I'd like us to build our own welding robot. Small fabrication shops keep asking for one: they can't find welders, and the arms they're offered have a torch cable that drags over the fixture. So: a floor-mounted six-axis MIG robot with a hollow wrist, about 300 a year. It has to carry 6 kg at the tool face, torch included, and reach 1,493 mm from the waist axis to the wrist centre, because our customers' fixtures are drawn around that. The waist should swing at least 150° each way, and the torch should twist 180° each way so a ring seam runs in one pass. I want 150°/s on the three big axes, 200°/s on forearm roll and wrist bend, 450°/s on the twist, and ±0.1 mm repeatability.

It bolts to plinths that take a foot up to 450 mm square; connections may overhang at the back. Keep it under 300 kg with wire on board, and make it liftable with a shop crane. Supply is 220 V three-phase, protection IP65, tool face ISO 9409-1-63-4-M6. The welding source gives 350 A at 60% duty. Wire is 1.2 mm, up to 15 m/min, on 15 kg ISO 544 spools, and one person standing on the floor must be able to change a spool. Controller and welding source have their own cabinets and aren't your problem.

I'm aiming for 9,000 dollars factory cost for the arm. We're machine builders with a jobbing foundry down the road. There's no money for permanent metal moulds, and final assembly is two fitters.

# The design

**What the load does to each joint**

The reach fixes the skeleton. I put the shoulder 170 mm ahead of the waist axis and 500 mm up, make the lower arm 590 mm, and set the roll axis 200 mm above the elbow with 705 mm to the wrist centre. The elbow-to-wrist line is √(705² + 200²) = 733 mm, so the reach is 170 + 590 + 733 = 1,493 mm.

The worst static case is everything stretched out level. With my mass estimates, the shoulder holds (31×0.30 + 34×0.62 + 12×1.0 + 4.5×1.4 + 6×1.56) × 9.81 ≈ 570 N m. The elbow holds about 150 N m. At the waist gravity does no work, but about 80 kg m² has to be started and stopped.

**Where the wire and its drive ride**

A full spool weighs 15.7 kg. Carried on the elbow beside the feeder, it would add 15.7 × 9.81 × 0.5 = 77 N m at the shoulder, over a third of what remains there for acceleration. It would also hang above 1.2 m. I put it on the turret, with its spindle 499 mm above the plinth. The feeder does go on the elbow, behind the roll tube, because then the torch cable runs short and nearly straight through the forearm. The price is a 1.8 m wire conduit that crosses two joints in the open.

The feeder's 24 mm pinion turns at 240 rpm, so the wire moves at π × 0.024 × 240 = 18 m/min.

**Three big joints, one hollow**

Ten lines have to rise through the waist. A motor on the axis would block them, so the waist motor stands 90 mm behind it and drives a 30:90 gear pair on a hollow cycloidal reducer, 97.6:1 in all. The lines fill 41% of a 50 mm bore. With 0.95 m free between clamps, ±167° twists them 176° per metre.

The shoulder and elbow need no hollow centre, because their cables loop past on the far side. Their motors sit on the axis.

- Waist: 10 N m × 97.6 × 0.8 = 781 N m from the motor, so the reducer's 490 N m governs. Its 1,225 N m peak gives 15 rad/s², or 150°/s in 0.17 s.
- Shoulder: 10 × 101 × 0.8 = 808 N m, reducer 784 N m, needed 570.
- Elbow: 4.8 × 105 × 0.8 = 403 N m, needed 150.

Waist and shoulder share one 1.5 kW servo. That is one fewer type to buy and stock, which serves the price.

**An arm on one side**

A forked lower arm would be stiffer, but it needs a second bearing at each end and shuts in the elbow motor. A one-sided arm bolts straight to the two reducers. Its middle lies 167 mm beside the forearm's plane, so 56.5 kg outboard bends or twists it with 56.5 × 9.81 × 0.167 = 93 N m. I therefore make it a box section, 74 mm deep with 7 mm walls, and lead the harness up inside.

**Two small motors in the forearm**

Wrist motors could sit behind the elbow and drive through nested tubes. Those tubes would have to surround the torch cable's 50 mm way, each with its own bearings and bevel gears. I put both motors crosswise in a box at the forearm's root instead. The room is 106 mm high; two 60 mm motors need 120, so they are 40 mm, 100 W servos.

The bend motor drives a 20:25 belt and an 81:1 strain wave reducer: 0.32 × 101.25 × 0.65 = 21 N m. The wrist itself takes about 3.5 N m, and 6 kg centred 100 mm beyond the tool face takes 6 × 9.81 × 0.236 = 13.9 N m. That leaves a real limit: the load's centre may lie about 160 mm past the face, no more.

The twist drive passes through the hollow bend reducer, round a mitre pair and down a shaft 45 mm beside the twist axis. A 30:60 gear pair then turns a large-bore 31:1 reducer. It gives 0.32 × 62 × 0.65 = 12.9 N m; I rate it at 12. The gears' play comes ahead of the reducer and is divided by 31. The wrist hangs from one side, so the cable passes the drive instead of threading through a fork.

Roll has a 400 W motor beside the tube, a 32:64 belt and a 51:1 hollow reducer. The reducer limits it to 43 N m against about 25 needed. A 110 mm bore bearing steadies the hollow output, and the four wrist leads wind round it as a spiral.

**Metal and process**

At 300 a year without permanent moulds, the large bodies are sand castings with 3 mm of machining stock. Base and gear case are grey iron; turret and lower arm are ductile iron. The 300 kg limit leaves room for iron there, and it is cheap. From the elbow outward the castings are A356 aluminium, since iron would weigh 2.6 times as much where every kilogram loads the shoulder.

Shafts, hubs and rings are turned; gear teeth are hobbed and hardened. Brackets, motor plates and the feeder box are laser-cut sheet. Both wrist motors take the same plate. The clear spool guard is vacuum formed. The elbow housing is the dear one: five set-ups and a drilling jig, because its machined faces look five ways.

Servos, reducers, belts, bearings, mitre gears, wire drive and torch are bought. Every axis motor has a brake and an absolute encoder. A board in the base keeps the encoders' turn counters alive from a cell that is changed from outside.

**Building it with two fitters**

The waist reducer and its centre gear go into the gear case on the bench, and that bolts under the turret. The turret is lowered over the cable sleeve and bolted from below; its motor drops in from above. Shoulder drive and lower arm follow. The elbow, with both its drives, is built aside and bolted on, then the forearm, the bend drive and the belts. The wrist is shimmed on the bench and held by ten screws. Feeder, spool and torch come last. A gauge across paired notches or holes sets each encoder's zero.

**Against the brief**

- Payload: met at rated torque, with the load's centre near the twist axis and within 160 mm of the tool face. Reach: met, 1,493 mm.
- Hollow wrist: met, the 20 mm torch cable runs through a 36 mm bore. Roll and twist can wind it by 190 + 210 = 400°, which its maker must confirm.
- Travel: met, waist ±167° for 150° and twist ±210° for 180°.
- Speed: met as top speeds, 169°/s on the big axes for 150, 280 roll and 240 bend for 200, 520 twist for 450. The hardest-run motor of the big axes turns at 169 × 105 / 6 = 2,960 rpm of its 3,000. Lifting the loaded, outstretched arm at 150°/s takes 570 × 2.62 / 0.8 = 1.9 kW from the shoulder's 1.5 kW motor, a short overload to be checked on the motor's torque curve, then tested.
- Repeatability: to be tested. The waist gears alone allow 0.18 mm / 67.5 / 32.54 × 1,493 = 0.12 mm of lost motion at full reach, and no encoder sits on an output. The reducers' play comes on top; if the sum is too much, the waist gears must mesh closer.
- Foot: met, 402 mm square of 450. If two anchors alone hold 2 kN m about the far edge, each pulls 2,000 / 0.373 / 2 = 2.7 kN.
- Mass: met, about 250 kg, or 266 if the spool comes on top, of 300.
- Crane: to be tested. The three eyes are placed to enclose the centre of mass with the spool off, the shoulder 55° back and the elbow 70° down. It must be hoisted only like that, from a spreader that keeps the slings off the arm. First, the pull on each M10 eye has to be worked out.
- Supply: met, 220 V servos on three-phase drives. Tool face: met, four M6 and a 6 mm pin on a 63 mm circle, spigot 80 mm.
- IP65: missed. The lower arm and feeder box are open, so only the cables and plugs in them can meet it. The junction room under the roll tube would let water in by its window, vent and floor port. So a plate with membrane grommets for the roll motor's two leads closes the window, the vent has a watertight breather, and silicone fills the floor port round the elbow motor's leads. Every seam and opening of the feeder box must still be sealed: the lid's edges, the gap under the hinges, the latch and its slot in the floor, the stitched end walls and the cable entries; whether the feed motor then stays cool enough has to be tested. The lower arm can stay open, since it holds only sheathed cables and an earth stud. The elbow and roll motors stand in the open and must be ordered to IP65.
- Welding current: 350 A on 70 mm² is 5 A/mm²; heating inside the bundle is to be tested.
- Wire speed: met, 18 m/min for 15. Spool change: not shown; the plinth's height, still to be asked, adds to the spindle's 499 mm.
- Price: not costed; quotes have to be summed against the 9,000 dollars. Sand castings, the shared servo, the common motor plate and laser-cut sheet serve it.
- Two fitters: open. 300 a year is over one robot each working day, so the assembly hours must be added up.

Two weak spots remain. Only the waist has a hard stop, at 168°; the other axes rely on software limits. An arm that overruns can strike or trap someone, so shoulder and elbow need buffered hard stops too, sized for the arm's energy at full speed; they may cost a few degrees of travel. The model that follows has neither these stops nor the feeder box's seals, and it can't be released until both are in. The elbow's harness loop bends to a radius of about 70 mm at the end of travel by my estimate. Moving cables want about 7.5 diameters, 120 mm for the 16 mm ones, so the loop must be made wider before its life is proved.

design.py (build123d, millimetres) builds the pieces and their assembly, and ends with product, the parts list, where each made piece names the folder of its shop programs. Its other words: bodies: what moves as one, the first standing still; joins: how the copies of a body hold; joints: a tree, each at 0 in the pose drawn; holds_by: the pair that keeps a setting, or hand, or load; stops: copies that meet at the end of a range; couples: gears, screws, belts and cables; springs: their two ends; cables: drawn only; order: each copy with the way it comes from, and how far; show: about six seconds of the product at work; stands: false if it is held, hung or bolted down; mounted: what a wall, door or bench holds; yearly: how many are made in a year; spec: the ratings, loads, sizes and flows of such a product; drives: what moves each axis; tools: tool points with their payload. Part 1 of 5:

FILE: design.py
"""Six-axis hollow-wrist MIG welding robot: 6 kg payload, 1493 mm reach to the wrist centre.

The arm points to -x. Base and turret have their origin on the floor under J1, the lower arm on J2,
the elbow on J3, forearm and wrist at the wrist centre. Round pieces lie along their own z.
"""
from collections import namedtuple
from functools import cache
from math import acos, asin, atan2, copysign, cos, degrees, dist, hypot, pi, radians, sin, sqrt, tan

from build123d import *


# ---------------------------------------------------------------- axes
SHOULDER_X, SHOULDER_Z = -170, 500
ARM_LENGTH = 590
ROLL_Z = 200  # J4 above J3
FOREARM_LENGTH = 705
WRIST_LEAN = 5
DRAFT = 1.0  # sand castings
STOCK = 3  # machining stock on castings
LEAD_IN = 0.5
PLAY = 0.04  # comes off a spigot's diameter
TIGHT = 0.02  # comes off a hole that a pin or bearing is pressed into
SNUG = 0.01  # k5: goes onto a shaft that a thin bearing is pressed on
ZERO_NOTCH, ZERO_HOLE = 6.35, 6  # a gauge bridges a pair of these across each joint, to set its encoder

# ---------------------------------------------------------------- base and waist
FOOT, FOOT_R, FOOT_H, FOOT_PAD_H = 402, 62, 22, 25
ANCHOR_NEAR, ANCHOR_FAR = 131, 172
DRUM_R, DRUM_IN_R, DRUM_H = 178, 165, 257.5
BOX_X, BOX_Y, BOX_H = 288, 100, 242
PANEL_Z, PANEL_W, PANEL_H = 131, 184, 204  # connector plate
DECK_Z, DECK_T = 147, 20
WAIST_BORE, LINER_D, WAIST_SLEEVE_D, SLEEVE_FOOT, SLEEVE_FOOT_H, CLAMP_GAP = 50, 52, 55, 72, 6, 2  # cable way through J1
MOUTH_D, MOUTH_RIM, MOUTH_RIM_H, MOUTH_R = 64, 68, 3, 6
STOP_X, STOP_L, STOP_W, STOP_H = 202, 36, 34, 34
STOP_SOCKET, BUFFER_D, BUFFER_T = 20, 20, 8
DISC_R, DISC_Z, DISC_TOP = 176, 259, 298
GEAR_CASE_Z, GEAR_CASE_TOP, GEAR_CASE_D, GEAR_CASE_RIM = 197, 262, 316, 16
WAIST_MODULE, WAIST_PINION, WAIST_GEAR, CENTRE_GEAR_Z = 1.5, 30, 90, 219
WAIST_SEAL, WAIST_SEAL_Z = (WAIST_SLEEVE_D, 63, 5), GEAR_CASE_TOP - 10
WAIST_MOTOR_X = WAIST_MODULE * (WAIST_PINION + WAIST_GEAR) / 2

# ---------------------------------------------------------------- turret and lower arm
BARREL_R, BARREL_WALL = 104, 8
JOINT_Y, OUTPUT_Y = 122, 127  # the seam beside the lower arm, and the reducers' output faces
COVER_Y, COVER_CREASE, COVER_END = -90, -143, -182
SHOULDER_MOTOR_Y = 16
HOUSE_X, HOUSE_Y = 169, 84
NECK_ROWS = [(290, -157), (330, -159), (370, -175), (410, -210), (450, -240), (495, -242), (540, -215)]  # z, and x of the front
LID_SLOPE, LID_X, LID_Z, LID_L, LID_H = 21, -51, 501.5, 235, 25
POST, POST_R, POST_TOP = (-22, -140), 14, 404
# Three lifting eyes stand level. With the spool off, J2 at 55 and J3 at -70, the centre of mass lies inside their triangle;
# the near sling and the far pair rise past the arm to the two ends of a spreader 260 wide, each in its ring's plane.
FAR_POST, FAR_LUG, FAR_LUG_T = (80, 108), (POST[0], 108), 18
BRACKET_Y = -110
HARNESS_PORT, HARNESS_GLAND, HARNESS_D, CLAMP_SPAN = (-22, 345), 50, 42, 76
ARM_FACE_Y, ARM_BACK_Y, ARM_WALL, ARM_HUB_T = 130, 204, 7, 20
HUB_BLEND = 6
ARM_HOLES, ARM_HOLE_D = [(30, 186), (30, 405)], 62
CLIP_W, CLIP_H, CLIP_L, CLIP_SPAN, CLIP_BORE, CONDUIT_D = 58, 54, 20, 48, 38, 40  # clamps and sleeves of the arm's harness

# ---------------------------------------------------------------- elbow
TUBE_R, TUBE_FRONT, TUBE_REAR = 87, -251, -52
PEDESTAL_Y, SHELF_Z, SHELF_TOP, SHELF_END = 70, 68, 83, 102
ELBOW_R, ELBOW_MOTOR_Y = 89, 25
BELT_BOX_Y, BELT_BOX_H, BELT_BOX_X = -171, 57, -90
ROLL_PAD_X, ROLL_BELT_X = -91, -72.5
ROLL_OUTPUT_X, ROLL_BEARING_X, ROLL_RING_X = -134, -221, -287
ROLL_SEAL_X, ROLL_LAND_X = TUBE_FRONT + 9, TUBE_FRONT + 12  # floor of the seal's seat; end of the land, 4 past the lip
ROLL_BORE, ROLL_SLEEVE_D, TWIST_BORE, TWIST_SLEEVE_D, TORCH_CABLE_D = 50, 54, 36, 40, 20

# ---------------------------------------------------------------- forearm and wrist
HUB_FRONT, HUB_REAR = 399, 453
BEAM_R, BEAM_Y, RIM_Y = 59, 72, 118
WRIST_GAP = 4  # to the beam's cast face, which strays 1.5
MOTOR_BOX_Y, MOTOR_BOX_Z, CHEEK_Y = -45, 30, 35
MOTOR_ROOM_X, MOTOR_DECK_Y = 383, 88
BEND_OUTPUT_Y, BEND_BELT_Y, TWIST_BELT_Y = 62, 100.5, 114
TWIST_DECK_Y = MOTOR_DECK_Y + TWIST_BELT_Y - BEND_BELT_Y  # each belt runs 12.5 from its motor's flange and is set to pull with 70 N
TWIST_MODULE, TWIST_PINION, TWIST_GEAR, TWIST_GEAR_Z = 1, 30, 60, -82
ROLL_HUB_X, BEND_HUB_Y, TWIST_HUB_Z = ROLL_BELT_X - 6, BEND_BELT_Y - 11.5, TWIST_GEAR_Z - 9  # seats on the wave generators
OFFSET_Y = TWIST_MODULE * (TWIST_PINION + TWIST_GEAR) / 2
MITRE_TEETH, MITRE_BACK, MITRE_PIN = 20, 19, 14.5  # module 1, measured from the apex
WRIST_R, WRIST_TOP, WRIST_SEAM, WRIST_BACK = 57, -48, -88, BEAM_Y - WRIST_GAP
TWIST_OUTPUT_Z, FLANGE_Z = -118, -136
TORCH_DISC_T, TORCH_CLAMP_Z, TORCH_CLAMP_H, TORCH_POST_X, TORCH_POST_T = 15, -248, 30, 28, 16
TORCH_D, NECK_BEND_Z, NECK_ANGLE, NECK_REACH = 42, -404, 22, 141

# ---------------------------------------------------------------- wire feed
FEEDER_X, FEEDER_L, FEEDER_Y, FEEDER_W, FEEDER_H, FEEDER_BEVEL = 23, 264, -55, 173, 200, 23
RISER_H, FEEDER_FOOT_H = 18, 10
FEED_TILT = 7  # puts the rolls in line with the conduit
SPOOL, SPOOL_D, SPOOL_W, SPOOL_BORE = (170, 499), 270, 100, 51  # width and bore to ISO 544
GUARD_R, GUARD_T, GUARD_W, GUARD_LIP, GUARD_FROM, GUARD_TO = 169, 2.1, 111, 6, 69, 320
GUIDE_ANGLE, GUIDE_REACH, GUIDE_BEND, GUIDE_T, GUIDE_R = -30, 195, 86, 4.76, 7  # conduit bracket

# ---------------------------------------------------------------- stock and belts
THIN, SHEET, PLATE, THICK = 1.52, 3.04, 4.76, 6.35
GASKET_T, GASKET_GAP = 1.5, 1.2
BELT_PITCH, BELT_W, GROOVE_W, GROOVE_DEPTH = 5, 9, 3.175, 2.2  # HTD 5M
GROOVE_FLANK, GROOVE_TIP_R = 6, 0.48  # ISO 13050 H5M: the flanks open by this angle and end in this radius
ROLL_TEETH, BEND_TEETH, TWIST_TEETH = (32, 64), (20, 25), (20, 20)
ROLL_MOTOR_Y = -127.4  # belt 500-5M
BEND_MOTOR, TWIST_MOTOR = (328.3, 60), (330.2, 116)  # belts 780-5M and 800-5M
PITCH = {3: 0.5, 4: 0.7, 5: 0.8, 6: 1.0, 8: 1.25, 10: 1.5, 12: 1.75, 16: 2.0}
CLEAR = {3: 3.4, 4: 4.5, 5: 5.5, 6: 6.6, 8: 9, 10: 11, 12: 13.5}
HEAD = {3: 5.5, 4: 7, 5: 8.5, 6: 10, 8: 13, 10: 16, 12: 18}
KEY = {3: 2.5, 4: 3, 5: 4, 6: 5, 8: 6, 10: 8, 12: 10}

# ---------------------------------------------------------------- bought drives
Servo = namedtuple("Servo", "square spigot spigot_h circle bolt flange shaft shaft_l key stator brake encoder plug")
SERVO_1500 = Servo(130, 110, 5, 145, 8, 12, 22, 45, 6, 108, 30, 49, 84)
SERVO_1000 = Servo(130, 110, 5, 145, 8, 12, 22, 45, 6, 88, 30, 49, 55)
SERVO_400 = Servo(60, 50, 3, 70, 5, 7, 14, 30, 5, 83, 43, 23, 67)
SERVO_100 = Servo(40, 30, 2.5, 46, 4, 6, 8, 25, 3, 56, 34, 20, 40)

# Measured from the output face: the case begins at "case", its flange lies from "seat" to "back".
Reducer = namedtuple("Reducer", "flange pilot output case seat back length case_circle case_bolt case_count out_circle out_bolt out_count hollow shaft shaft_from shaft_to")
WAIST_RV = Reducer(222, 182, 150, 8, 28, 50, 68, 202, 10, 8, 108, 10, 9, 57, 80, 36, 99)  # RV-50C class
SHOULDER_RV = Reducer(189, 160, 140, 8, 21, 43, 74, 175, 8, 16, 104, 12, 9, 36, 40, 20, 103)  # RV-80N class
ELBOW_RV = Reducer(159, 130, 116, 8, 19, 39, 65, 145, 6, 16, 84, 10, 9, 36, 40, 20, 94)  # RV-42N class
ROLL_SW = Reducer(142, 118, 104, 6, 36, 48, 48, 132, 5, 12, 92, 5, 8, 55, 65, 6, 76)  # FBS-32 class, large bore
BEND_SW = Reducer(90, 78, 70, 8, 18, 26, 26, 84, 3, 8, 62, 3, 16, 21, 27, 6, 40)  # SHF-20 class
TWIST_SW = Reducer(93, 80, 76, 8, 18, 26, 26, 88, 3, 8, 68, 3, 8, 41, 50, 6, 53)  # FBS-25 class, large bore
DOWELS = {12: (8, 20), 10: (8, 20), 5: (4, 10), 3: (3, 8)}  # the pin that clocks a circle of screws of each size
DIAMOND_LAND, DIAMOND_FLANK = 0.25, 30  # a relieved pin: its lands as a share of the diameter, and the angle of its flanks

# ---------------------------------------------------------------- frames of the links
GROUND = Location()
ARM = Pos(SHOULDER_X, 0, SHOULDER_Z)
ELBOW = ARM * Pos(0, 0, ARM_LENGTH)
FOREARM = ELBOW * Pos(-FOREARM_LENGTH, 0, ROLL_Z)
WRIST = FOREARM * Rot(0, WRIST_LEAN, 0)
LID = Pos(LID_X, 0, LID_Z) * Rot(0, LID_SLOPE, 0)
SHOULDER, ROLL, CENTRE = (SHOULDER_X, SHOULDER_Z), (0, ROLL_Z), (0, 0)
ON_BASE = (Align.CENTER, Align.CENTER, Align.MIN)


# ================================================================ sketching
def spot(axis, level, at=CENTRE):
    """The point at a level along an axis; at is (y, z) for x, (x, z) for y and (x, y) for z."""
    u, v = at
    return Vector({"x": (level, u, v), "y": (u, level, v), "z": (u, v, level)}[axis])


def facing(way, level=0, at=CENTRE, turn=0):
    """A frame whose z points along way ("+y", "-x", ...), turned about it."""
    axis = way[1]
    plane = Plane(spot(axis, level, at), x_dir=spot(axis, 0, (1, 0)), z_dir=spot(axis, int(way[0] + "1")))
    return plane.location * Rot(0, 0, turn)


def radial(axis, angle, about=CENTRE):
    """A frame whose z points away from an axis at an angle, and whose x runs along that axis."""
    return Plane(spot(axis, 0, about), x_dir=spot(axis, 1), z_dir=spot(axis, 0, polar(1, angle))).location


def polar(radius, angle, about=CENTRE):
    return about[0] + radius * cos(radians(angle)), about[1] + radius * sin(radians(angle))


def ring(diameter, count, start=0, about=CENTRE):
    return [polar(diameter / 2, start + 360 * k / count, about) for k in range(count)]


def grid(us, vs):
    return [(u, v) for u in us for v in vs]


def corners(*points):
    """An outline from a counter-clockwise polygon (u, v, corner radius).

    An outline is the list of circles (u, v, r) that it wraps; r is negative at a hollow corner."""
    circles = []
    for k, (u, v, r) in enumerate(points):
        before, after = points[k - 1], points[(k + 1) % len(points)]
        heading = atan2(v - before[1], u - before[0])
        swing = (atan2(after[1] - v, after[0] - u) - heading + pi) % (2 * pi) - pi
        r = r if swing > 0 else -r
        circles.append((*polar(r / cos(swing / 2), degrees(heading + swing / 2) + 90, (u, v)), r))
    return circles


def oblong(u0, u1, v0, v1, r=0):
    return corners((u0, v0, r), (u1, v0, r), (u1, v1, r), (u0, v1, r))


def centred(width, height, r=0, at=CENTRE):
    return oblong(at[0] - width / 2, at[0] + width / 2, at[1] - height / 2, at[1] + height / 2, r)


def disc(diameter, at=CENTRE):
    return [(*at, diameter / 2)]


def grown(outline, by):
    return [(u, v, r + by) for u, v, r in outline]


def tangents(outline):
    """The direction, in degrees, from each circle's centre to where the outline leaves it."""
    pairs = zip(outline, outline[1:] + outline[:1])
    return [degrees(atan2(b[1] - a[1], b[0] - a[0]) - asin((b[2] - a[2]) / dist(a[:2], b[:2]))) - 90 for a, b in pairs]


def profile(outline):
    """The face inside an outline: arcs joined by tangent lines."""
    if len(outline) == 1:
        return Face(Wire.make_circle(outline[0][2], Plane(outline[0][:2])))
    leave, edges = tangents(outline), []
    for k, (u, v, r) in enumerate(outline):
        nu, nv, nr = outline[(k + 1) % len(outline)]
        if r:
            swing = (leave[k] - leave[k - 1]) % 360 - (360 if r < 0 else 0)
            edges.append(Edge.make_three_point_arc(*(polar(r, leave[k - 1] + swing * t, (u, v)) for t in (0, 0.5, 1))))
        edges.append(Edge.make_line(polar(r, leave[k], (u, v)), polar(nr, leave[k], (nu, nv))))
    return Face(Wire(edges))


def prism(axis, start, end, outline, draft=0, edge=0):
    """An outline extruded along an axis, narrowing by its draft, with the far edge rounded."""
    way = ("+" if end > start else "-") + axis
    if way in ("-x", "+y", "-z"):
        outline = [(u, -v, r) for u, v, r in reversed(outline)]
    face = profile(outline)
    with BuildPart() as part:
        extrude(face if face.normal_at().Z > 0 else -face, abs(end - start), taper=draft)
        if edge:
            fillet(part.faces().sort_by(Axis.Z)[-1].edges(), edge)
    return part.part.moved(facing(way, start))


def parted(axis, parting, low, high, outline, edge=0):
    """An outline drafted both ways from a parting plane."""
    return [prism(axis, parting, end, outline, DRAFT, edge) for end in (low, high)]


def revolved(outline):
    """An outline in (radius, z), revolved about z."""
    with BuildPart() as part:
        revolve(Plane.XZ * profile(outline), Axis.Z)
    return part.part


# ================================================================ turned shapes and teeth
Round = namedtuple("Round", "outside inside flare", defaults=[(), 0])  # steps (diameter, z where it ends), from z = 0; flare: radius of the bore's mouth there


def contour(steps, inside=False):
    """The (radius, z) line along steps, with a lead-in on every edge that stands out."""
    sign, start, points = -1 if inside else 1, 0, []
    for k, (d, end) in enumerate(steps):
        drops = [sign * (d - steps[n][0]) / 2 if 0 <= n < len(steps) else d for n in (k - 1, k + 1)]
        first, last = (LEAD_IN if drop > 3 * LEAD_IN else 0 for drop in drops)
        points += [(d / 2 - sign * first, start), (d / 2, start + first)] if first else [(d / 2, start)]
        points += [(d / 2, end - last), (d / 2 - sign * last, end)] if last else [(d / 2, end)]
        start = end
    return points


def turned(shape):
    inner = contour(shape.inside, True) if shape.inside else [(0, 0), (0, shape.outside[-1][1])]
    with BuildPart() as part:
        with BuildSketch(Plane.XZ):
            Polygon(*contour(shape.outside), *reversed(inner), align=None)
        revolve(axis=Axis.Z)
        if shape.flare:
            r, flare = shape.inside[0][0] / 2, shape.flare
            add(revolved(corners((0, -1, 0), (r + flare + 1, -1, 0), (r + flare + 1, 0, 0), (r, 0, flare), (r, flare + 1, 0), (0, flare + 1, 0))), mode=Mode.SUBTRACT)
    return part.part


Teeth = namedtuple("Teeth", "module count start end tip backlash")


def gear(module, count, start, end):
    return Teeth(module, count, start, end, module * (count + 2), 0.06 * module)


Pulley = namedtuple("Pulley", "count start end tip")


def pulley(count, start, end):
    """For an HTD 5M belt, whose cords run 0.57 above the tips."""
    return Pulley(count, start, end, round(count * BELT_PITCH / pi - 1.14, 1))


def groove_centres(wheel):
    """Of the groove on +x: the centre of its root arc, and of the tip arc on its +y side, which just breaks the outside diameter."""
    root, across = wheel.tip / 2 - GROOVE_DEPTH + GROOVE_W / 2, GROOVE_W / 2 + GROOVE_TIP_R
    aside = across - root * sin(radians(GROOVE_FLANK))
    reach = wheel.tip / 2 - GROOVE_TIP_R + 0.01
    return (root, 0), polar(reach, GROOVE_FLANK + degrees(asin(aside / reach)))


def belt_grooves(wheel):
    root, (x, y) = groove_centres(wheel)
    side = [(x + GROOVE_TIP_R, y + 0.2, 0), (x, y, -GROOVE_TIP_R)]
    groove = profile([(*root, GROOVE_W / 2), *((u, -v, r) for u, v, r in reversed(side)), (wheel.tip / 2 + 1, 0, 0), *side])
    with BuildPart() as part:
        with BuildSketch(Plane.XY.offset(wheel.start)):
            with PolarLocations(0, wheel.count):
                add(groove)
        extrude(amount=wheel.end - wheel.start)
    return part.part


def half_tooth(module, count, backlash, radius):
    """Half the angle that an involute tooth of 20 degrees spans at a radius."""
    pitch, pressure = module * count / 2, radians(20)
    here = acos(min(pitch * cos(pressure) / radius, 1))
    return degrees((pi * module / 2 - backlash) / (2 * pitch) + tan(pressure) - pressure - tan(here) + here)


def star(count, flank):
    """The face of a toothed wheel from three (radius, half angle) points of a flank; a tooth lies on +x."""
    (root, root_half), (tip, tip_half), edges = flank[0], flank[-1], []
    for k in range(count):
        a, step = 360 * k / count, 360 / count
        arcs = ([polar(r, a - h) for r, h in flank], [polar(tip, a + s * tip_half) for s in (-1, 0, 1)],
                [polar(r, a + h) for r, h in reversed(flank)], [polar(root, a + t) for t in (root_half, step / 2, step - root_half)])
        edges += [Edge.make_three_point_arc(*arc) for arc in arcs]
    return Face(Wire(edges))


def tooth_gaps(teeth):
    """What the hob takes from a blank."""
    root, top = teeth.module * (teeth.count / 2 - 1.25), teeth.tip / 2 + 0.1
    flank = [(r, half_tooth(teeth.module, teeth.count, teeth.backlash, r)) for r in (root, (root + top) / 2, top)]
    with BuildPart() as part:
        with BuildSketch(Plane.XY.offset(teeth.start)):
            Circle(top + 1)
            add(star(teeth.count, flank), mode=Mode.SUBTRACT)
        extrude(amount=teeth.end - teeth.start)
    return part.part


def keyway(bore, width, start, end):
    """A hub's keyway to DIN 6885."""
    return prism("z", start, end, oblong(0, keyway_floor(bore, width), -width / 2, width / 2))


def keyway_floor(bore, width):
    return bore / 2 + {3: 1.4, 5: 2.3, 6: 2.8, 10: 3.3}[width]


# ================================================================ machined features
# kind: face (an outline or a diameter), slit, notch, seam, bore, fit (H7, with a lead-in), sink (counterbore), drill, ream, pin (reamed blind),
# gauge (reamed down to the drill's point), tap (blind), thread (tapped through). Each runs along its axis from its mouth to its floor; cored is the hole that is there already.
Cut = namedtuple("Cut", "kind name axis mouth floor size at cored frame", defaults=[[CENTRE], 0, GROUND])


def way_of(cut):
    return ("+" if cut.mouth > cut.floor else "-") + cut.axis


def tap_drill(size):
    return round(size - PITCH[size] + 0.01, 1) if size != 12 else 10.2


def seam_groove(cut):
    """What a slitting saw takes as its centre follows an arc through three places."""
    with BuildPart() as part:
        with BuildSketch(Plane.XY.offset(cut.mouth)):
            SlotArc(Edge.make_three_point_arc(*cut.at), cut.size)
        extrude(amount=cut.floor - cut.mouth)
    return part.part


def cutters(cut):
    """The solids that one machined feature takes away."""
    if cut.kind == "seam":
        return [seam_groove(cut)]
    if isinstance(cut.size, list):
        return [prism(cut.axis, cut.mouth, cut.floor, cut.size).moved(cut.frame)]
    depth, r = abs(cut.mouth - cut.floor), cut.size / 2
    wall = [(0, -depth), (r, -depth), (r, 0)]
    if cut.kind == "fit":
        wall[2:] = [(r, -LEAD_IN), (r + LEAD_IN, 0)]
    if cut.kind == "gauge":
        wall[0] = (0, -depth - r * tan(radians(25)))
    if cut.kind in ("tap", "pin"):
        core, deep = (tap_drill(cut.size) / 2, depth + 2 * PITCH[cut.size]) if cut.kind == "tap" else (r - 0.1, depth + 1)
        wall[:1] = [(0, -deep - core * tan(radians(20))), (core, -deep), (core, -depth)]
    tool = revolved([(*p, 0) for p in [*wall, (0, 0)]])
    return [tool.moved(cut.frame * facing(way_of(cut), cut.mouth, at)) for at in cut.at]


def features(cuts):
    return [tool for cut in cuts for tool in cutters(cut)]


def threads(cuts):
    return [{"male": False, "d": c.size, "pitch": PITCH[c.size], "from": point(c.frame, spot(c.axis, c.mouth, at)), "to": point(c.frame, spot(c.axis, c.floor, at))}
            for c in cuts if c.kind in ("tap", "thread") for at in c.at]


def point(frame, at=(0, 0, 0)):
    return [round(v, 3) for v in (frame * Pos(at)).position]


def heading(frame, way=(0, 0, 1)):
    return [round(v, 6) for v in ((frame * Pos(way)).position - frame.position).normalized()]


def case_bolts(reducer, about=CENTRE):
    return ring(reducer.case_circle, reducer.case_count, 180 / reducer.case_count, about)


def output_bolts(reducer, about=CENTRE):
    return ring(reducer.out_circle, reducer.out_count, 0, about)


def output_dowel(reducer, about=CENTRE, hand=1):
    """Midway between two output bolts; hand is -1 as seen from the other side."""
    return polar(reducer.out_circle / 2, hand * 180 / reducer.out_count, about)


def zero_notch(axis, mouth, floor, radius, angle, about=CENTRE):
    """A notch in a rim, down to a radius."""
    return Cut("notch", "zero notch", axis, mouth, floor, [(*polar(radius + ZERO_NOTCH / 2 + out, angle, about), ZERO_NOTCH / 2) for out in (0, 10)])


GreaseWay = namedtuple("GreaseWay", "about angle y skin radius")  # on the motor's side of a reducer; the outlet is in the arm's hub, on its other side


def grease_cuts(way, floor):
    frame = radial("y", way.angle, way.about)
    return [Cut("sink", "grease pocket", "y", floor, way.y - 5, 10, [polar(way.radius, way.angle, way.about)]),
            Cut("tap", "grease inlet", "z", way.skin, way.skin - 13.5, 10, [(way.y, 0)], frame=frame),
            Cut("drill", "grease way", "z", way.skin, way.radius, 6, [(way.y, 0)], frame=frame)]


def hub_screws(outside, bore, size, level):
    """Two set screws square to each other, each on a flat of its own."""
    return [Cut("thread", "set screw", "x", outside / 2, bore / 2 - 1.5, size, [(0, level)], frame=Rot(0, 0, turn)) for turn in (0, 90)]


def servo_bolts(servo, about=CENTRE, turn=0):
    return ring(servo.circle, 4, 45 + turn, about)


# ================================================================ base
ANCHORS = [(sx * a, sy * b) for sx in (1, -1) for sy in (1, -1) for a, b in ((ANCHOR_NEAR, ANCHOR_FAR), (ANCHOR_FAR, ANCHOR_NEAR))]
DECK_HOLES, DECK_UNDER = ring(260, 4, 45), DECK_Z - DECK_T + 4
LOOP_R, LOOP_FROM, CLIP_REACH = 122, -60, 30  # the harness lies in a loop under the deck
SLEEVE_Z, DECK_CORE = DECK_Z - SLEEVE_FOOT_H, MOUTH_D - 8
DECK_GREASE, GREASE_INLET, GREASE_INLET_Y = polar(46, 100), (0, 80), DRUM_R - 0.8
PANEL_SCREWS = grid((-82, 82), (PANEL_Z - 90, PANEL_Z, PANEL_Z + 90))
FLOOR_SCREWS, FLOOR_SEAT_D, FLOOR_SEAT_Z = ring(345, 8, 22.5), 360, 6
BASE_EARTH = (0, 175)
STOP_SCREWS, STOP_FLOOR = [(STOP_X - 8.5, 0), (STOP_X + 8.5, 0)], BOX_H + 1 - STOP_SOCKET
RELIEF_W, RELIEF_H = 120, 2
BOX_OUTLINE = corners((-BOX_Y - 2, FOOT_H, 0), (BOX_Y + 2, FOOT_H, 0), (BOX_Y - 2, BOX_H, 7), (2 - BOX_Y, BOX_H, 7))
BASE_CUTS = [
    Cut("thread", "plugged drains", "z", DECK_Z, DECK_UNDER, 8, DECK_HOLES),
    Cut("face", "sole", "z", -STOCK, 0, centred(FOOT + 24, FOOT + 24, FOOT_R), cored=2 * DRUM_IN_R),
    *(Cut("face", "relief", "z", 0, RELIEF_H, centred(*((RELIEF_W, 70) if k % 2 else (70, RELIEF_W)), 10, polar(DRUM_R, 90 * k))) for k in range(4)),
    Cut("bore", "floor plate seat", "z", 0, FLOOR_SEAT_Z, FLOOR_SEAT_D, cored=2 * DRUM_IN_R),
    Cut("tap", "floor plate screws", "z", FLOOR_SEAT_Z, FLOOR_SEAT_Z + 10, 5, FLOOR_SCREWS),
    Cut("face", "underside of the deck", "z", DECK_Z - DECK_T - STOCK, DECK_Z - DECK_T, 146, cored=DECK_CORE - 2 * STOCK),
    Cut("tap", "harness clamp", "z", DECK_UNDER, DECK_UNDER + 9, 5, [polar(LOOP_R - CLIP_REACH, LOOP_FROM)]),
    Cut("face", "rim", "z", DRUM_H + STOCK, DRUM_H, 360, cored=2 * DRUM_IN_R - 4),
    Cut("face", "deck", "z", DECK_Z + 4 + STOCK, DECK_Z + 4, 182, cored=DECK_CORE - 2 * STOCK),
    Cut("fit", "reducer pilot", "z", DECK_Z + 4, DECK_Z, WAIST_RV.output, cored=DECK_CORE),
    Cut("fit", "sleeve seat", "z", DECK_Z, SLEEVE_Z, SLEEVE_FOOT, cored=DECK_CORE),
    Cut("bore", "cable mouth seat", "z", SLEEVE_Z, SLEEVE_Z - MOUTH_RIM_H, MOUTH_RIM, cored=DECK_CORE),
    Cut("bore", "cable way", "z", SLEEVE_Z - MOUTH_RIM_H, DECK_Z - DECK_T - 1, MOUTH_D, cored=DECK_CORE),
    Cut("drill", "reducer bolts", "z", DECK_Z, DECK_Z - DECK_T, CLEAR[10], output_bolts(WAIST_RV)),
    Cut("ream", "reducer dowel", "z", DECK_Z, DECK_Z - DECK_T, 8, [output_dowel(WAIST_RV)]),
    Cut("thread", "grease way", "z", DECK_Z, DECK_Z - DECK_T, 10, [DECK_GREASE]),
    Cut("face", "stop pad", "z", BOX_H + 1 + STOCK, BOX_H + 1, centred(46, 56, 10, (STOP_X, 0))),
    Cut("face", "stop socket", "z", BOX_H + 1, STOP_FLOOR, centred(STOP_L + 0.1, STOP_W + 0.1, 5, (STOP_X, 0))),
    Cut("tap", "stop screws", "z", STOP_FLOOR, STOP_FLOOR - 18, 8, STOP_SCREWS),
    Cut("sink", "anchor seats", "z", FOOT_PAD_H, FOOT_PAD_H - 2, 26, ANCHORS),
    Cut("drill", "anchor holes", "z", 0, FOOT_PAD_H, CLEAR[12], ANCHORS),
    Cut("tap", "earth stud", "x", DRUM_R, DRUM_R - 8.5, 4, [BASE_EARTH]),
    Cut("thread", "grease inlet", "y", GREASE_INLET_Y, DRUM_IN_R - 1, 10, [GREASE_INLET]),
    Cut("gauge", "zero hole", "y", DRUM_R - 3.5, DRUM_R - 8.5, ZERO_HOLE, [(0, DRUM_H - 10)]),
    Cut("face", "connector face", "x", BOX_X + STOCK, BOX_X, centred(226, 250, 10, (0, PANEL_Z)), cored=146),
    Cut("tap", "connector plate screws", "x", BOX_X, BOX_X - 11.5, 5, PANEL_SCREWS),
]


@cache
def base_body():
    with BuildPart() as part:
        add(prism("z", FOOT_H, DRUM_H + STOCK, disc(2 * DRUM_R), DRAFT))
        add(prism("x", 100, BOX_X + STOCK, BOX_OUTLINE))
        fillet([e for e in part.edges() if abs(hypot((e @ 0.5).X, (e @ 0.5).Y) - DRUM_R) < 5 and FOOT_H + 1 < (e @ 0.5).Z < BOX_H + 1], 6)
        add(prism("z", FOOT_H, -STOCK, centred(FOOT, FOOT, FOOT_R), DRAFT))
        add(revolved(corners((0, FOOT_H - 1, 0), (DRUM_R + 10, FOOT_H - 1, 0), (DRUM_R, FOOT_H + 1, 8), (DRUM_R - 2, FOOT_H + 14, 0), (0, FOOT_H + 14, 0))))
        edge = FOOT / 2 - 2
        with PolarLocations(0, 4):
            add(prism("z", FOOT_H, FOOT_PAD_H, corners((88, 88, 3), (edge, 88, 8), (edge, edge, FOOT_R - 2), (88, edge, 8)), 25))
        add(prism("z", BOX_H, BOX_H + 1 + STOCK, centred(STOP_L + 4, STOP_W + 8, 6, (STOP_X, 0)), 5))
    return part.part


@cache
def base_room():
    """Reducer room above the deck; cable room below it and in the connector box"""
    under = DECK_Z - DECK_T
    with BuildPart() as part:
        add(revolved(corners((0, -STOCK, 0), (DRUM_IN_R, -STOCK, 0), (DRUM_IN_R, under + 4, 10), (76, under + 4, 4), (68, under - STOCK, 0), (DECK_CORE / 2, under - STOCK, 0),
                             (DECK_CORE / 2, DECK_Z + 4 + STOCK, 0), (86, DECK_Z + 4 + STOCK, 0), (92, DECK_Z, 4), (DRUM_IN_R - 1, DECK_Z, 10), (DRUM_IN_R - 1, DRUM_H + STOCK, 0), (0, DRUM_H + STOCK, 0))))
        add(prism("y", 10 - BOX_Y, BOX_Y - 10, corners((110, FOOT_H + 9, 0), (BOX_X - 15, FOOT_H + 9, 6), (BOX_X - 15, BOX_H - 13, 6), (DRUM_R, BOX_H - 13, 6), (DRUM_R, under - 8, 6), (110, under - 8, 0))))
        add(prism("z", BOX_H, STOP_FLOOR - 28, oblong(DRUM_R - 8, STOP_X + 32, -33, 33, 8), 2, 4), mode=Mode.SUBTRACT)  # boss round the stop's socket
        add(prism("x", BOX_X - 20, BOX_X + STOCK, centred(146, 176, 12, (0, PANEL_Z))))
    return part.part


def make_base():
    with BuildPart() as part:
        add(base_body())
        add(base_room(), mode=Mode.SUBTRACT)
        add(features(BASE_CUTS), mode=Mode.SUBTRACT)
    return part.part


# ================================================================ waist gear case
WAIST_MOTOR = (WAIST_MOTOR_X, 0)
TURRET_BOLTS = [polar(146, side * angle) for side in (1, -1) for angle in (42, 80, 120, 160)]
WAIST_GREASE, GEAR_CASE_CORE = (11, 55), 50
TURRET_DOWEL_ANGLES, TURRET_DOWEL_Z = (62, -140), GEAR_CASE_TOP - 10.3  # a round dowel and a diamond pin
TURRET_DOWELS = [polar(146, angle) for angle in TURRET_DOWEL_ANGLES]
GEAR_ROOM_Z, GEAR_ROOM_TOP = DECK_Z + WAIST_RV.length + 1, CENTRE_GEAR_Z + 17
GEAR_CASE_CUTS = [
    Cut("face", "reducer face", "z", GEAR_CASE_Z - STOCK, GEAR_CASE_Z, 236, cored=172),
    Cut("fit", "reducer pilot", "z", GEAR_CASE_Z, GEAR_ROOM_Z, WAIST_RV.pilot, cored=134),
    Cut("face", "roof of the gear room", "z", GEAR_ROOM_TOP - 2 * STOCK, GEAR_ROOM_TOP, 122, cored=GEAR_CASE_CORE),
    Cut("bore", "gear room", "z", GEAR_ROOM_Z, GEAR_ROOM_TOP, 144, cored=120),
    Cut("fit", "seat of bearing 6814", "z", GEAR_ROOM_TOP, GEAR_ROOM_TOP + 10.3, 90, cored=GEAR_CASE_CORE),  # the outer ring slides in
    Cut("bore", "relief", "z", GEAR_ROOM_TOP + 10.3, GEAR_ROOM_TOP + 12, 85, cored=GEAR_CASE_CORE),
    Cut("sink", "turret bolt seats", "z", GEAR_CASE_TOP - GEAR_CASE_RIM - 2, GEAR_CASE_TOP - GEAR_CASE_RIM, 20, TURRET_BOLTS),
    Cut("tap", "reducer bolts", "z", GEAR_CASE_Z, GEAR_CASE_Z + 21, 10, case_bolts(WAIST_RV)),
    Cut("face", "top", "z", GEAR_CASE_TOP + STOCK, GEAR_CASE_TOP, GEAR_CASE_D + 2, cored=GEAR_CASE_CORE),
    Cut("fit", "motor pilot", "z", GEAR_CASE_TOP, GEAR_CASE_TOP - 6, SERVO_1500.spigot, [WAIST_MOTOR]),
    Cut("bore", "pinion room", "z", GEAR_CASE_TOP - 6, GEAR_ROOM_Z - 2, 54, [WAIST_MOTOR]),
    Cut("fit", "seal seat", "z", GEAR_CASE_TOP, WAIST_SEAL_Z, WAIST_SEAL[1], cored=GEAR_CASE_CORE),
    Cut("bore", "sleeve way", "z", WAIST_SEAL_Z, GEAR_ROOM_TOP + 11, WAIST_SLEEVE_D + 3, cored=GEAR_CASE_CORE),
    Cut("tap", "motor bolts", "z", GEAR_CASE_TOP, GEAR_CASE_TOP - 16, 8, servo_bolts(SERVO_1500, WAIST_MOTOR)),
    Cut("tap", "harness clamp", "z", GEAR_CASE_TOP, GEAR_CASE_TOP - 9, 5, ring(CLAMP_SPAN, 2, 90)),
    Cut("thread", "grease outlet", "z", GEAR_CASE_TOP, GEAR_ROOM_TOP - STOCK, 10, [WAIST_GREASE]),
    Cut("drill", "turret bolts", "z", GEAR_CASE_TOP, GEAR_CASE_TOP - GEAR_CASE_RIM, CLEAR[10], TURRET_BOLTS),
    Cut("pin", "dowels", "z", GEAR_CASE_TOP, TURRET_DOWEL_Z, 8 - TIGHT, TURRET_DOWELS),  # blind, like the turret's, so that neither pin can drop out
    Cut("drill", "clamping holes", "z", GEAR_CASE_TOP, GEAR_CASE_TOP - GEAR_CASE_RIM - 2, 8, [(x, -y) for x, y in TURRET_DOWELS]),
]


@cache
def gear_case_casting():
    low, rim, top, r = GEAR_CASE_Z - STOCK, GEAR_CASE_TOP - GEAR_CASE_RIM - 2, GEAR_CASE_TOP + STOCK, GEAR_CASE_D / 2
    with BuildPart() as part:
        add(revolved(corners((88, low, 0), (113, low, 0), (115, rim, 8), (r - 1, rim, 3), (r, top, 0), (GEAR_CASE_CORE / 2, top, 0), (GEAR_CASE_CORE / 2 + 2, GEAR_ROOM_TOP - STOCK, 3),
                             (68, GEAR_ROOM_TOP - STOCK, 3), (69, GEAR_ROOM_Z - STOCK, 3), (87, GEAR_ROOM_Z - STOCK, 3))))
        add(prism("z", rim + 1, GEAR_ROOM_Z - 10, disc(64, (WAIST_MOTOR_X + 5, 0)), 2, 5))
    return part.part


def make_gear_case():
    with BuildPart() as part:
        add(gear_case_casting())
        add(features(GEAR_CASE_CUTS), mode=Mode.SUBTRACT)
    return part.part


# ================================================================ turret
def lobed(radius, about=CENTRE):
    """Section of the shoulder barrel, with the lobe that houses the motor's plugs."""
    return grown([(about[0] + u, about[1] + v, r) for u, v, r in ((0, 0, 105), (-75, -217, -122), (62, -115, 40))], radius - 105)


PLUG_ANGLE = -62  # the shoulder motor's plugs point into the lobe
COVER_ANGLES, COVER_CIRCLE_R = (70, 180, 262), 97
COVER_SCREWS = [polar(COVER_CIRCLE_R, angle, SHOULDER) for angle in COVER_ANGLES]
COVER_BOSS_ENDS = (SHOULDER_MOTOR_Y + 6, SHOULDER_MOTOR_Y + 6, COVER_Y + 22)  # two bosses run on into the motor's wall, which feeds them; the third hangs over the neck
LID_SCREWS = grid((16, 75), (-73, 73))
BRACKET_SCREWS = grid((46, 98), (319, 334.5, 350))
SHOULDER_SEAT_Y, SHOULDER_FLOOR_Y = OUTPUT_Y - SHOULDER_RV.back, OUTPUT_Y - SHOULDER_RV.length - 2
SHOULDER_GREASE, GREASE_OUTLET = GreaseWay(SHOULDER, 30, 38, BARREL_R - 0.5, 66), (11, 400)
TURRET_CUTS = [
    Cut("face", "skirt", "z", DISC_Z - STOCK, DISC_Z, 2 * DISC_R + 50, cored=260),
    Cut("bore", "gear case seat", "z", DISC_Z, GEAR_CASE_TOP, GEAR_CASE_D + 16, cored=260),
    Cut("tap", "gear case bolts", "z", GEAR_CASE_TOP, GEAR_CASE_TOP + 22, 10, TURRET_BOLTS),
    Cut("fit", "dowels", "z", GEAR_CASE_TOP, GEAR_CASE_TOP + 10, 8, TURRET_DOWELS),
    Cut("face", "barrel end", "y", JOINT_Y + STOCK, JOINT_Y, 214, [SHOULDER], 182),
    Cut("bore", "flange room", "y", JOINT_Y, SHOULDER_SEAT_Y, SHOULDER_RV.flange + 1, [SHOULDER], 152),
    Cut("face", "reducer room", "y", SHOULDER_FLOOR_Y + 2 * STOCK, SHOULDER_FLOOR_Y, 152, [SHOULDER]),
    Cut("fit", "reducer pilot", "y", SHOULDER_SEAT_Y, SHOULDER_FLOOR_Y, SHOULDER_RV.pilot, [SHOULDER], 148),
    Cut("fit", "seal seat", "y", SHOULDER_FLOOR_Y, SHOULDER_FLOOR_Y - 8, 62, [SHOULDER]),
    Cut("bore", "input gear way", "y", SHOULDER_FLOOR_Y - 8, SHOULDER_MOTOR_Y - STOCK - 1, 50, [SHOULDER]),
    Cut("tap", "reducer bolts", "y", SHOULDER_SEAT_Y, SHOULDER_SEAT_Y - 20, 8, case_bolts(SHOULDER_RV, SHOULDER)),
    *grease_cuts(SHOULDER_GREASE, SHOULDER_FLOOR_Y),
    zero_notch("y", JOINT_Y, JOINT_Y - 14, BARREL_R - 5, 90, SHOULDER),
    Cut("gauge", "zero hole", "y", DISC_R, DISC_R - 6, ZERO_HOLE, [(0, DISC_Z + 12)]),
    Cut("thread", "waist grease outlet", "y", HOUSE_Y, HOUSE_Y - 9, 10, [GREASE_OUTLET]),
    Cut("face", "cover face", "y", COVER_Y - STOCK, COVER_Y, oblong(-284, -60, 338, 614, 10)),
    Cut("face", "motor seat", "y", SHOULDER_MOTOR_Y - STOCK, SHOULDER_MOTOR_Y, 168, [SHOULDER], 48),
    Cut("fit", "motor pilot", "y", SHOULDER_MOTOR_Y, SHOULDER_MOTOR_Y + 6, SERVO_1500.spigot, [SHOULDER], 48),
    Cut("tap", "motor bolts", "y", SHOULDER_MOTOR_Y, SHOULDER_MOTOR_Y + 16, 8, servo_bolts(SERVO_1500, SHOULDER, PLUG_ANGLE)),
    Cut("tap", "cover screws", "y", COVER_Y, COVER_Y + 13, 6, COVER_SCREWS),
    Cut("face", "bracket pad", "y", BRACKET_Y - STOCK, BRACKET_Y, oblong(18, 128, 307, 378, 10)),
    Cut("tap", "bracket screws", "y", BRACKET_Y, BRACKET_Y + 12, 6, BRACKET_SCREWS),
    Cut("face", "lid face", "z", STOCK, 0, oblong(-2, LID_L + 12, -HOUSE_Y - 12, HOUSE_Y + 12, 10), frame=LID),
    Cut("tap", "lid screws", "z", 0, -11, 5, LID_SCREWS, frame=LID),
    Cut("tap", "lifting eye", "z", POST_TOP, POST_TOP - 19, 10, [POST, FAR_POST]),
    Cut("thread", "lifting eye", "z", POST_TOP, POST_TOP - FAR_LUG_T, 10, [FAR_LUG]),
]


def above_lid(height):
    return prism("z", height, 200, oblong(-60, 300, -150, 150)).moved(LID)


def turret_shell(wall):
    """The neck, which flares forward under the shoulder and runs back round the waist motor."""
    plans = [corners((x + 24, -HOUSE_Y, 50), (HOUSE_X - 4, -HOUSE_Y, 48), (HOUSE_X, 0, 60), (HOUSE_X - 4, HOUSE_Y, 48), (x + 24, HOUSE_Y, 50), (x - 11, 0, 130)) for _, x in NECK_ROWS]
    with BuildPart() as part:
        loft([profile(grown(plan, -wall)).moved(Pos(0, 0, z)) for plan, (z, _) in zip(plans, NECK_ROWS)])
        add(above_lid(STOCK), mode=Mode.SUBTRACT)
    return part.part


@cache
def turret_body():
    with BuildPart() as part:
        add(turret_shell(0))
        add(Part() + parted("y", 0, COVER_Y - STOCK, JOINT_Y + STOCK, disc(2 * BARREL_R, SHOULDER)))
        fillet(part.edges(Select.NEW), 6)
        add(prism("z", POST_TOP - FAR_LUG_T, POST_TOP, [(*FAR_LUG, POST_R), (FAR_LUG[0], FAR_LUG[1] / 2, POST_R + 2)]))
        fillet(part.edges(Select.NEW), 4)
        for x, y in (POST, FAR_POST):
            add(prism("z", DISC_TOP - 4, POST_TOP, [(x, y, POST_R), (x, y / 2, POST_R + 2)]))
            fillet([edge for edge in part.edges(Select.NEW) if abs((edge % 0.5).Z) > 0.9], 8)
        add(revolved(corners((0, DISC_Z - STOCK, 0), (DISC_R, DISC_Z - STOCK, 0), (DISC_R, DISC_TOP, 5), (0, DISC_TOP + 12, 0))))
        fillet(part.edges(Select.NEW), 6)
        add(prism("y", 0, COVER_Y - STOCK, lobed(BARREL_R - 0.3, SHOULDER), DRAFT))
        add(prism("y", 4 - HOUSE_Y, BRACKET_Y - STOCK, oblong(32, 112, DISC_TOP - 10, 364, 8), 2))
        add(parted("y", 0, -14, 14, oblong(-DISC_R - 21, 10 - DISC_R, DISC_Z - STOCK + 1, DISC_Z + 24, 3), 2))  # stop lug
    return part.part

@cache
def turret_room():
    """Rooms of both motors and of the cables"""
    inner = BARREL_R - BARREL_WALL
    with BuildPart() as neck:
        add(turret_shell(8.5))
        add(prism("z", DISC_TOP + 6, 440, oblong(-260, 0, -HOUSE_Y, HOUSE_Y)), mode=Mode.INTERSECT)
        add(prism("z", DISC_TOP - 12, DISC_TOP + 10, oblong(-112, 0, -62, 62, 36)))
    with BuildPart() as part:
        add(prism("z", DISC_Z - STOCK, 540, oblong(-58, HOUSE_X - 10, 8 - HOUSE_Y, HOUSE_Y - 8, 36)))
        add(above_lid(STOCK), mode=Mode.SUBTRACT)
        add(prism("z", DISC_Z - STOCK, DISC_TOP - 8, disc(262), edge=10))
        add(neck.part)
        add(prism("z", DISC_TOP - 20, 356, oblong(40, 104, BRACKET_Y + 16, 20 - HOUSE_Y, 8), edge=6))
        add(prism("y", SHOULDER_MOTOR_Y - STOCK, JOINT_Y, disc(2 * BARREL_R - 2, SHOULDER)), mode=Mode.SUBTRACT)
        add(prism("z", -14, 10, oblong(-30, 6, -HOUSE_Y, HOUSE_Y)).moved(LID), mode=Mode.SUBTRACT)
        add(prism("y", COVER_Y - STOCK, SHOULDER_MOTOR_Y - STOCK, lobed(inner - 1, SHOULDER), edge=6))
        for angle, end in zip(COVER_ANGLES, COVER_BOSS_ENDS):
            add(prism("y", COVER_Y - STOCK, end, [(*polar(r, angle, SHOULDER), 9) for r in (COVER_CIRCLE_R, BARREL_R + 8)], edge=4), mode=Mode.SUBTRACT)
        for u, v in LID_SCREWS[2:]:  # a ledge on each side takes two of the lid's screws, and is fed from the barrel
            add(prism("z", 10, -18, oblong(-7, u + 7, *sorted((v - copysign(7, v), v * 1.3)), 7), edge=3).moved(LID), mode=Mode.SUBTRACT)
        add([prism("y", 0, HOUSE_Y, disc(HARNESS_GLAND + 1, HARNESS_PORT)), prism("y", 0, HOUSE_Y - 8, disc(HARNESS_GLAND + 18, HARNESS_PORT))])
        seat, floor = SHOULDER_SEAT_Y + STOCK, SHOULDER_FLOOR_Y + STOCK
        add(revolved(corners((0, floor, 0), (77, floor, 3), (77, seat, 0), (92, seat, 3), (92, JOINT_Y + STOCK, 0), (0, JOINT_Y + STOCK, 0))).moved(facing("+y", 0, SHOULDER)))
    return part.part


def make_turret():
    with BuildPart() as part:
        add(turret_body())
        add(turret_room(), mode=Mode.SUBTRACT)
        add(features(TURRET_CUTS), mode=Mode.SUBTRACT)
    return part.part


LID_RIM = corners((0, -HOUSE_Y, 11), (LID_L - 4, -HOUSE_Y, 50), (LID_L, 0, 60), (LID_L - 4, HOUSE_Y, 50), (0, HOUSE_Y, 11))
TURRET_LID_CUTS = [
    Cut("face", "joint face", "z", -STOCK, 0, oblong(-8, LID_L + 8, -HOUSE_Y - 8, HOUSE_Y + 8, 10)),
    Cut("drill", "screw holes", "z", 0, LID_H, CLEAR[5], LID_SCREWS),
    Cut("sink", "screw seats", "z", LID_H, 17, 9.5, LID_SCREWS),
]


def turret_lid_body():
    return prism("z", -STOCK, LID_H, LID_RIM, 2, 5)


def turret_lid_room():
    with BuildPart() as part:
        add(prism("z", -STOCK, LID_H - 4, grown(LID_RIM, -6), 2, 3))
        add([prism("z", LID_H - 3, -STOCK, disc(16, at), 2) for at in LID_SCREWS], mode=Mode.SUBTRACT)
    return part.part


def make_turret_lid():
    with BuildPart() as part:
        add(turret_lid_body())
        add(turret_lid_room(), mode=Mode.SUBTRACT)
        add(features(TURRET_LID_CUTS), mode=Mode.SUBTRACT)
    return part.part


COVER_HOLES = [polar(COVER_CIRCLE_R, angle) for angle in COVER_ANGLES]
COVER_SEAT_Y, COVER_SPOT_FACE = COVER_Y - 10, 2
SHOULDER_COVER_CUTS = [
    Cut("face", "joint face", "y", COVER_Y + STOCK, COVER_Y, oblong(-112, 112, -162, 112, 10), cored=156),
    Cut("drill", "screw holes", "y", COVER_Y, COVER_SEAT_Y - COVER_SPOT_FACE, CLEAR[6], COVER_HOLES),
    Cut("sink", "screw seats", "y", COVER_SEAT_Y - COVER_SPOT_FACE, COVER_SEAT_Y, HEAD[6] + 1, COVER_HOLES),
]


def cover_skin(wall):
    """The cover's outside, or the room that lies a wall inside it. Its origin is on J2."""
    end = grown([(0, 0, 75), (-50, -170, -99), (57, -108, 17)], -0.6 * wall)
    sections = [(COVER_Y + STOCK, lobed(BARREL_R - 1.5 - wall)), (COVER_CREASE, lobed(BARREL_R + 1.5 - 1.2 * wall)), (COVER_END + wall, end)]
    with BuildPart() as part:
        loft([profile(outline).moved(facing("-y", y)) for y, outline in sections], ruled=True)
        fillet(part.faces().sort_by(Axis.Y)[0].edges(), 4)
        for angle in COVER_ANGLES:
            pocket = [(*polar(COVER_CIRCLE_R + 3, angle), 11 + wall), (*polar(160, angle), 16 + wall)]
            add(prism("y", COVER_END - 1, COVER_Y + STOCK if wall else COVER_SEAT_Y - COVER_SPOT_FACE, pocket, 1.5), mode=Mode.SUBTRACT)
    return part.part


def make_shoulder_cover():
    with BuildPart() as part:
        add(cover_skin(0))
        add(cover_skin(5), mode=Mode.SUBTRACT)
        add(features(SHOULDER_COVER_CUTS), mode=Mode.SUBTRACT)
    return part.part


# ================================================================ lower arm
ARM_TOP = (0, ARM_LENGTH)
ARM_OUTLINE = [(0, 0, 103), (-1586, 275, 1700), (*ARM_TOP, 90), (-720, 304, -675)]  # bowed to the rear
ARM_PARTING = (ARM_FACE_Y + ARM_BACK_Y) / 2
ARM_SEAT_Y, ARM_HUB_ROOT = OUTPUT_Y + ARM_HUB_T, ARM_FACE_Y + 12
HUB_BOSS = 30.9  # left as cast round each grease outlet, inside the reducer's bore
ARM_POCKETS = [[(0, 0, 76), (14, 104, 32)], [(*ARM_TOP, 64), (16, ARM_LENGTH - 110, 32)]]  # bolts and harness
POCKET_EDGE_R = 3
ARM_CLIPS = [(x, z - 10) for x, z in ARM_HOLES]  # their screws and the earth stud are reached through the core holes
ARM_CLIP_SCREWS, ARM_EARTH = [at for clip in ARM_CLIPS for at in ring(CLIP_SPAN, 2, 0, clip)], polar(25, 35, ARM_HOLES[0])
LOWER_ARM_CUTS = [
    cut for at, reducer, d, notch in ((CENTRE, SHOULDER_RV, 208, BARREL_R - 5), (ARM_TOP, ELBOW_RV, 182, ELBOW_R - 4)) for cut in (
        Cut("face", "hub face", "y", JOINT_Y - STOCK, JOINT_Y + 1, d, [at], HUB_BOSS + 7),
        Cut("fit", "output pilot", "y", JOINT_Y + 1, OUTPUT_Y, reducer.output, [at], HUB_BOSS + 7),
        Cut("drill", "output bolts", "y", OUTPUT_Y, ARM_SEAT_Y + STOCK, CLEAR[reducer.out_bolt], output_bolts(reducer, at)),
        Cut("ream", "output dowel", "y", OUTPUT_Y, ARM_SEAT_Y + STOCK, 8, [output_dowel(reducer, at)]),
        zero_notch("y", JOINT_Y + 1, JOINT_Y + 5, notch, 90, at),
        Cut("sink", "bolt seats", "y", ARM_SEAT_Y + STOCK, ARM_SEAT_Y, HEAD[reducer.out_bolt] + 1, output_bolts(reducer, at)),
        Cut("thread", "grease outlet", "y", JOINT_Y + 1 - STOCK, ARM_SEAT_Y + STOCK, 10, [at]))
] + [Cut("thread", "cable clips", "y", ARM_BACK_Y, ARM_BACK_Y - ARM_WALL, 5, ARM_CLIP_SCREWS), Cut("thread", "earth stud", "y", ARM_BACK_Y, ARM_BACK_Y - ARM_WALL, 4, [ARM_EARTH])]


@cache
def lower_arm_body():
    with BuildPart() as part:
        add(parted("y", ARM_PARTING, ARM_FACE_Y, ARM_BACK_Y, ARM_OUTLINE, 9))
        for u, v, r in ARM_OUTLINE[::2]:
            add(prism("y", ARM_HUB_ROOT, JOINT_Y + 1 - STOCK, [(u, v, r - 1)], DRAFT))
        with BuildPart():  # the shoulder hub flows into the arm's face
            hub = ARM_OUTLINE[0][2] - 1.5
            add(revolved(corners((0, -1, 0), (hub + 30, -1, 0), (hub, 0.3, HUB_BLEND), (hub - 0.2, HUB_BLEND + 0.5, 0), (0, HUB_BLEND + 0.5, 0))).moved(facing("-y", ARM_FACE_Y)))
            add(prism("y", ARM_FACE_Y + 2, JOINT_Y, grown(ARM_OUTLINE, -9), 5), mode=Mode.INTERSECT)
    return part.part


def pocket_mouth(pocket):
    """The opening in the arm's back wall, with both its edges rounded for the harness."""
    blank = prism("y", ARM_BACK_Y - ARM_WALL, ARM_BACK_Y, grown(pocket, POCKET_EDGE_R + 1))
    with BuildPart() as rim:
        add(blank)
        add(prism("y", ARM_PARTING, ARM_BACK_Y + 1, pocket), mode=Mode.SUBTRACT)
        fillet(rim.edges(Select.NEW).filter_by(Plane.XZ), POCKET_EDGE_R)
    return blank - rim.part


@cache
def lower_arm_room():
    with BuildPart() as part:
        add(parted("y", ARM_PARTING, ARM_FACE_Y + ARM_WALL, ARM_BACK_Y - ARM_WALL, grown(ARM_OUTLINE, -ARM_WALL), 5))
        for u, v, r in ARM_OUTLINE[::2]:
            add(prism("y", ARM_FACE_Y, ARM_SEAT_Y + STOCK, [(u, v, r - 14)], 35), mode=Mode.SUBTRACT)
        add([pocket_mouth(pocket) for pocket in ARM_POCKETS])
        add([prism("y", ARM_PARTING, ARM_FACE_Y, disc(ARM_HOLE_D, at)) for at in ARM_HOLES])
    return part.part


def make_lower_arm():
    with BuildPart() as part:
        add(lower_arm_body())
        add(lower_arm_room(), mode=Mode.SUBTRACT)
        add(features(LOWER_ARM_CUTS), mode=Mode.SUBTRACT)
        for at in (CENTRE, ARM_TOP):
            add(revolved(oblong(5, HUB_BOSS / 2, JOINT_Y + 1 - STOCK, OUTPUT_Y)).moved(facing("+y", 0, at)))
    return part.part


# ================================================================ elbow housing
ROLL_MOTOR = (ROLL_MOTOR_Y, ROLL_Z)
ROLL_PLATE_SCREWS = grid((ROLL_MOTOR_Y - 18, ROLL_MOTOR_Y + 18), (ROLL_Z - 40, ROLL_Z + 40))
BELT_COVER_SCREWS = [polar(TUBE_R - 4.5, angle, ROLL) for angle in (0, 80, -80)] + grid((BELT_BOX_Y + 20,), (ROLL_Z - 50, ROLL_Z + 50))
PEDESTAL = corners((-199, SHELF_Z, 6), (SHELF_END, SHELF_Z, 5), (SHELF_END, SHELF_TOP + STOCK, 5), (-55, SHELF_TOP + STOCK, 3), (-55, 170, 5), (-228, 170, 5), (-228, 93, 6))
GUSSET = corners((-54, -59, 5), (0, 0, 5), (0, 80, 5), (-206, 80, 3))
WINDOW = corners((-190, 81, 6), (-105, 81, 6), (-105, 143, 6), (-212, 143, 6), (-212, 99, 6))
WINDOW_SCREWS = [(-213, 144), (-104, 144), (-104, 80), (-215.5, 98)]
WINDOW_Y, ROLL_POWER_HOLE, ROLL_SIGNAL_HOLE = -PEDESTAL_Y - 4, (-147, 102), (-170, 120)  # the roll motor's leads pass the window's plate
GLAND_PAD = corners((-199, 75, 6), (-100, 75, 6), (-100, 143, 6), (-218, 143, 6), (-218, 88, 6))
FAR_WINDOW = oblong(-206, -112, 82, 134, 20)
ELBOW_EARTH, EARTH_CLIP = (-79, 94), (-69, 124)
GLAND_PLATE_SCREWS = grid((-211, -107), (92, 136))
ELBOW_SEAT_Y, ELBOW_FLOOR_Y = OUTPUT_Y - ELBOW_RV.back, OUTPUT_Y - ELBOW_RV.length - 2
ROLL_SEAT_X = ROLL_OUTPUT_X + ROLL_SW.seat
RISER_SCREWS = grid((-26, 8), (-38, 6))
JUNCTION_X = -64
ELBOW_GREASE, ROLL_ZERO = GreaseWay(CENTRE, -20, 48, ELBOW_R + 0.7, 52), -30
LEAD_PORT, FLOOR_PORT = (-160, 0), (-172, -42)  # cable ways out of the junction room
ELBOW_CUTS = [
    Cut("face", "barrel end", "y", JOINT_Y + STOCK, JOINT_Y, 184, cored=152),
    Cut("bore", "flange room", "y", JOINT_Y, ELBOW_SEAT_Y, ELBOW_RV.flange + 3, cored=122),
    Cut("face", "reducer room", "y", ELBOW_FLOOR_Y + 2 * STOCK, ELBOW_FLOOR_Y, 122),
    Cut("fit", "reducer pilot", "y", ELBOW_SEAT_Y, ELBOW_FLOOR_Y, ELBOW_RV.pilot, cored=118),
    Cut("fit", "seal seat", "y", ELBOW_FLOOR_Y, ELBOW_FLOOR_Y - 8, 62),
    Cut("bore", "input gear way", "y", ELBOW_FLOOR_Y - 8, ELBOW_MOTOR_Y - STOCK - 1, 50),
    Cut("tap", "reducer bolts", "y", ELBOW_SEAT_Y, ELBOW_SEAT_Y - 17, 6, case_bolts(ELBOW_RV)),
    *grease_cuts(ELBOW_GREASE, ELBOW_FLOOR_Y),
    zero_notch("y", JOINT_Y, JOINT_Y - 10, ELBOW_R - 4, 90),
    Cut("face", "gland plate face", "y", PEDESTAL_Y + 2 + STOCK, PEDESTAL_Y + 2, oblong(-226, -92, 70, 146, 10)),
    Cut("tap", "gland plate screws", "y", PEDESTAL_Y + 2, PEDESTAL_Y - 6.5, 4, GLAND_PLATE_SCREWS),
    Cut("tap", "earth stud", "y", PEDESTAL_Y, PEDESTAL_Y - 8.5, 4, [ELBOW_EARTH]),
    Cut("thread", "earth clip", "y", PEDESTAL_Y, PEDESTAL_Y - 12, 5, [EARTH_CLIP]),
    Cut("face", "motor seat", "y", ELBOW_MOTOR_Y - STOCK, ELBOW_MOTOR_Y, centred(133, 133, 10), cored=48),
    Cut("fit", "motor pilot", "y", ELBOW_MOTOR_Y, ELBOW_MOTOR_Y + 6, SERVO_1000.spigot, cored=48),
    Cut("tap", "motor bolts", "y", ELBOW_MOTOR_Y, ELBOW_MOTOR_Y + 16, 8, servo_bolts(SERVO_1000)),
    Cut("face", "window plate face", "y", WINDOW_Y - STOCK, WINDOW_Y, oblong(-226, -95, 68, 152, 10)),
    Cut("tap", "window plate screws", "y", WINDOW_Y, 2 - PEDESTAL_Y, 3, WINDOW_SCREWS),
    Cut("face", "belt cover face", "x", TUBE_REAR + STOCK, TUBE_REAR, oblong(BELT_BOX_Y - 6, TUBE_R + 6, ROLL_Z - TUBE_R - 2, ROLL_Z + TUBE_R + 6, 10)),
    Cut("bore", "roll flange room", "x", TUBE_REAR, ROLL_SEAT_X, 156, [ROLL], 110),
    Cut("fit", "roll reducer pilot", "x", ROLL_SEAT_X, ROLL_SEAT_X - 25, ROLL_SW.pilot, [ROLL], 110),
    Cut("tap", "roll reducer bolts", "x", ROLL_SEAT_X, ROLL_SEAT_X - 15, 5, case_bolts(ROLL_SW, ROLL)),
    Cut("bore", "pulley way", "x", BELT_BOX_X + 9, ROLL_PAD_X - STOCK, 60, [ROLL_MOTOR]),
    Cut("tap", "belt cover screws", "x", TUBE_REAR, TUBE_REAR - 9, 4, BELT_COVER_SCREWS),
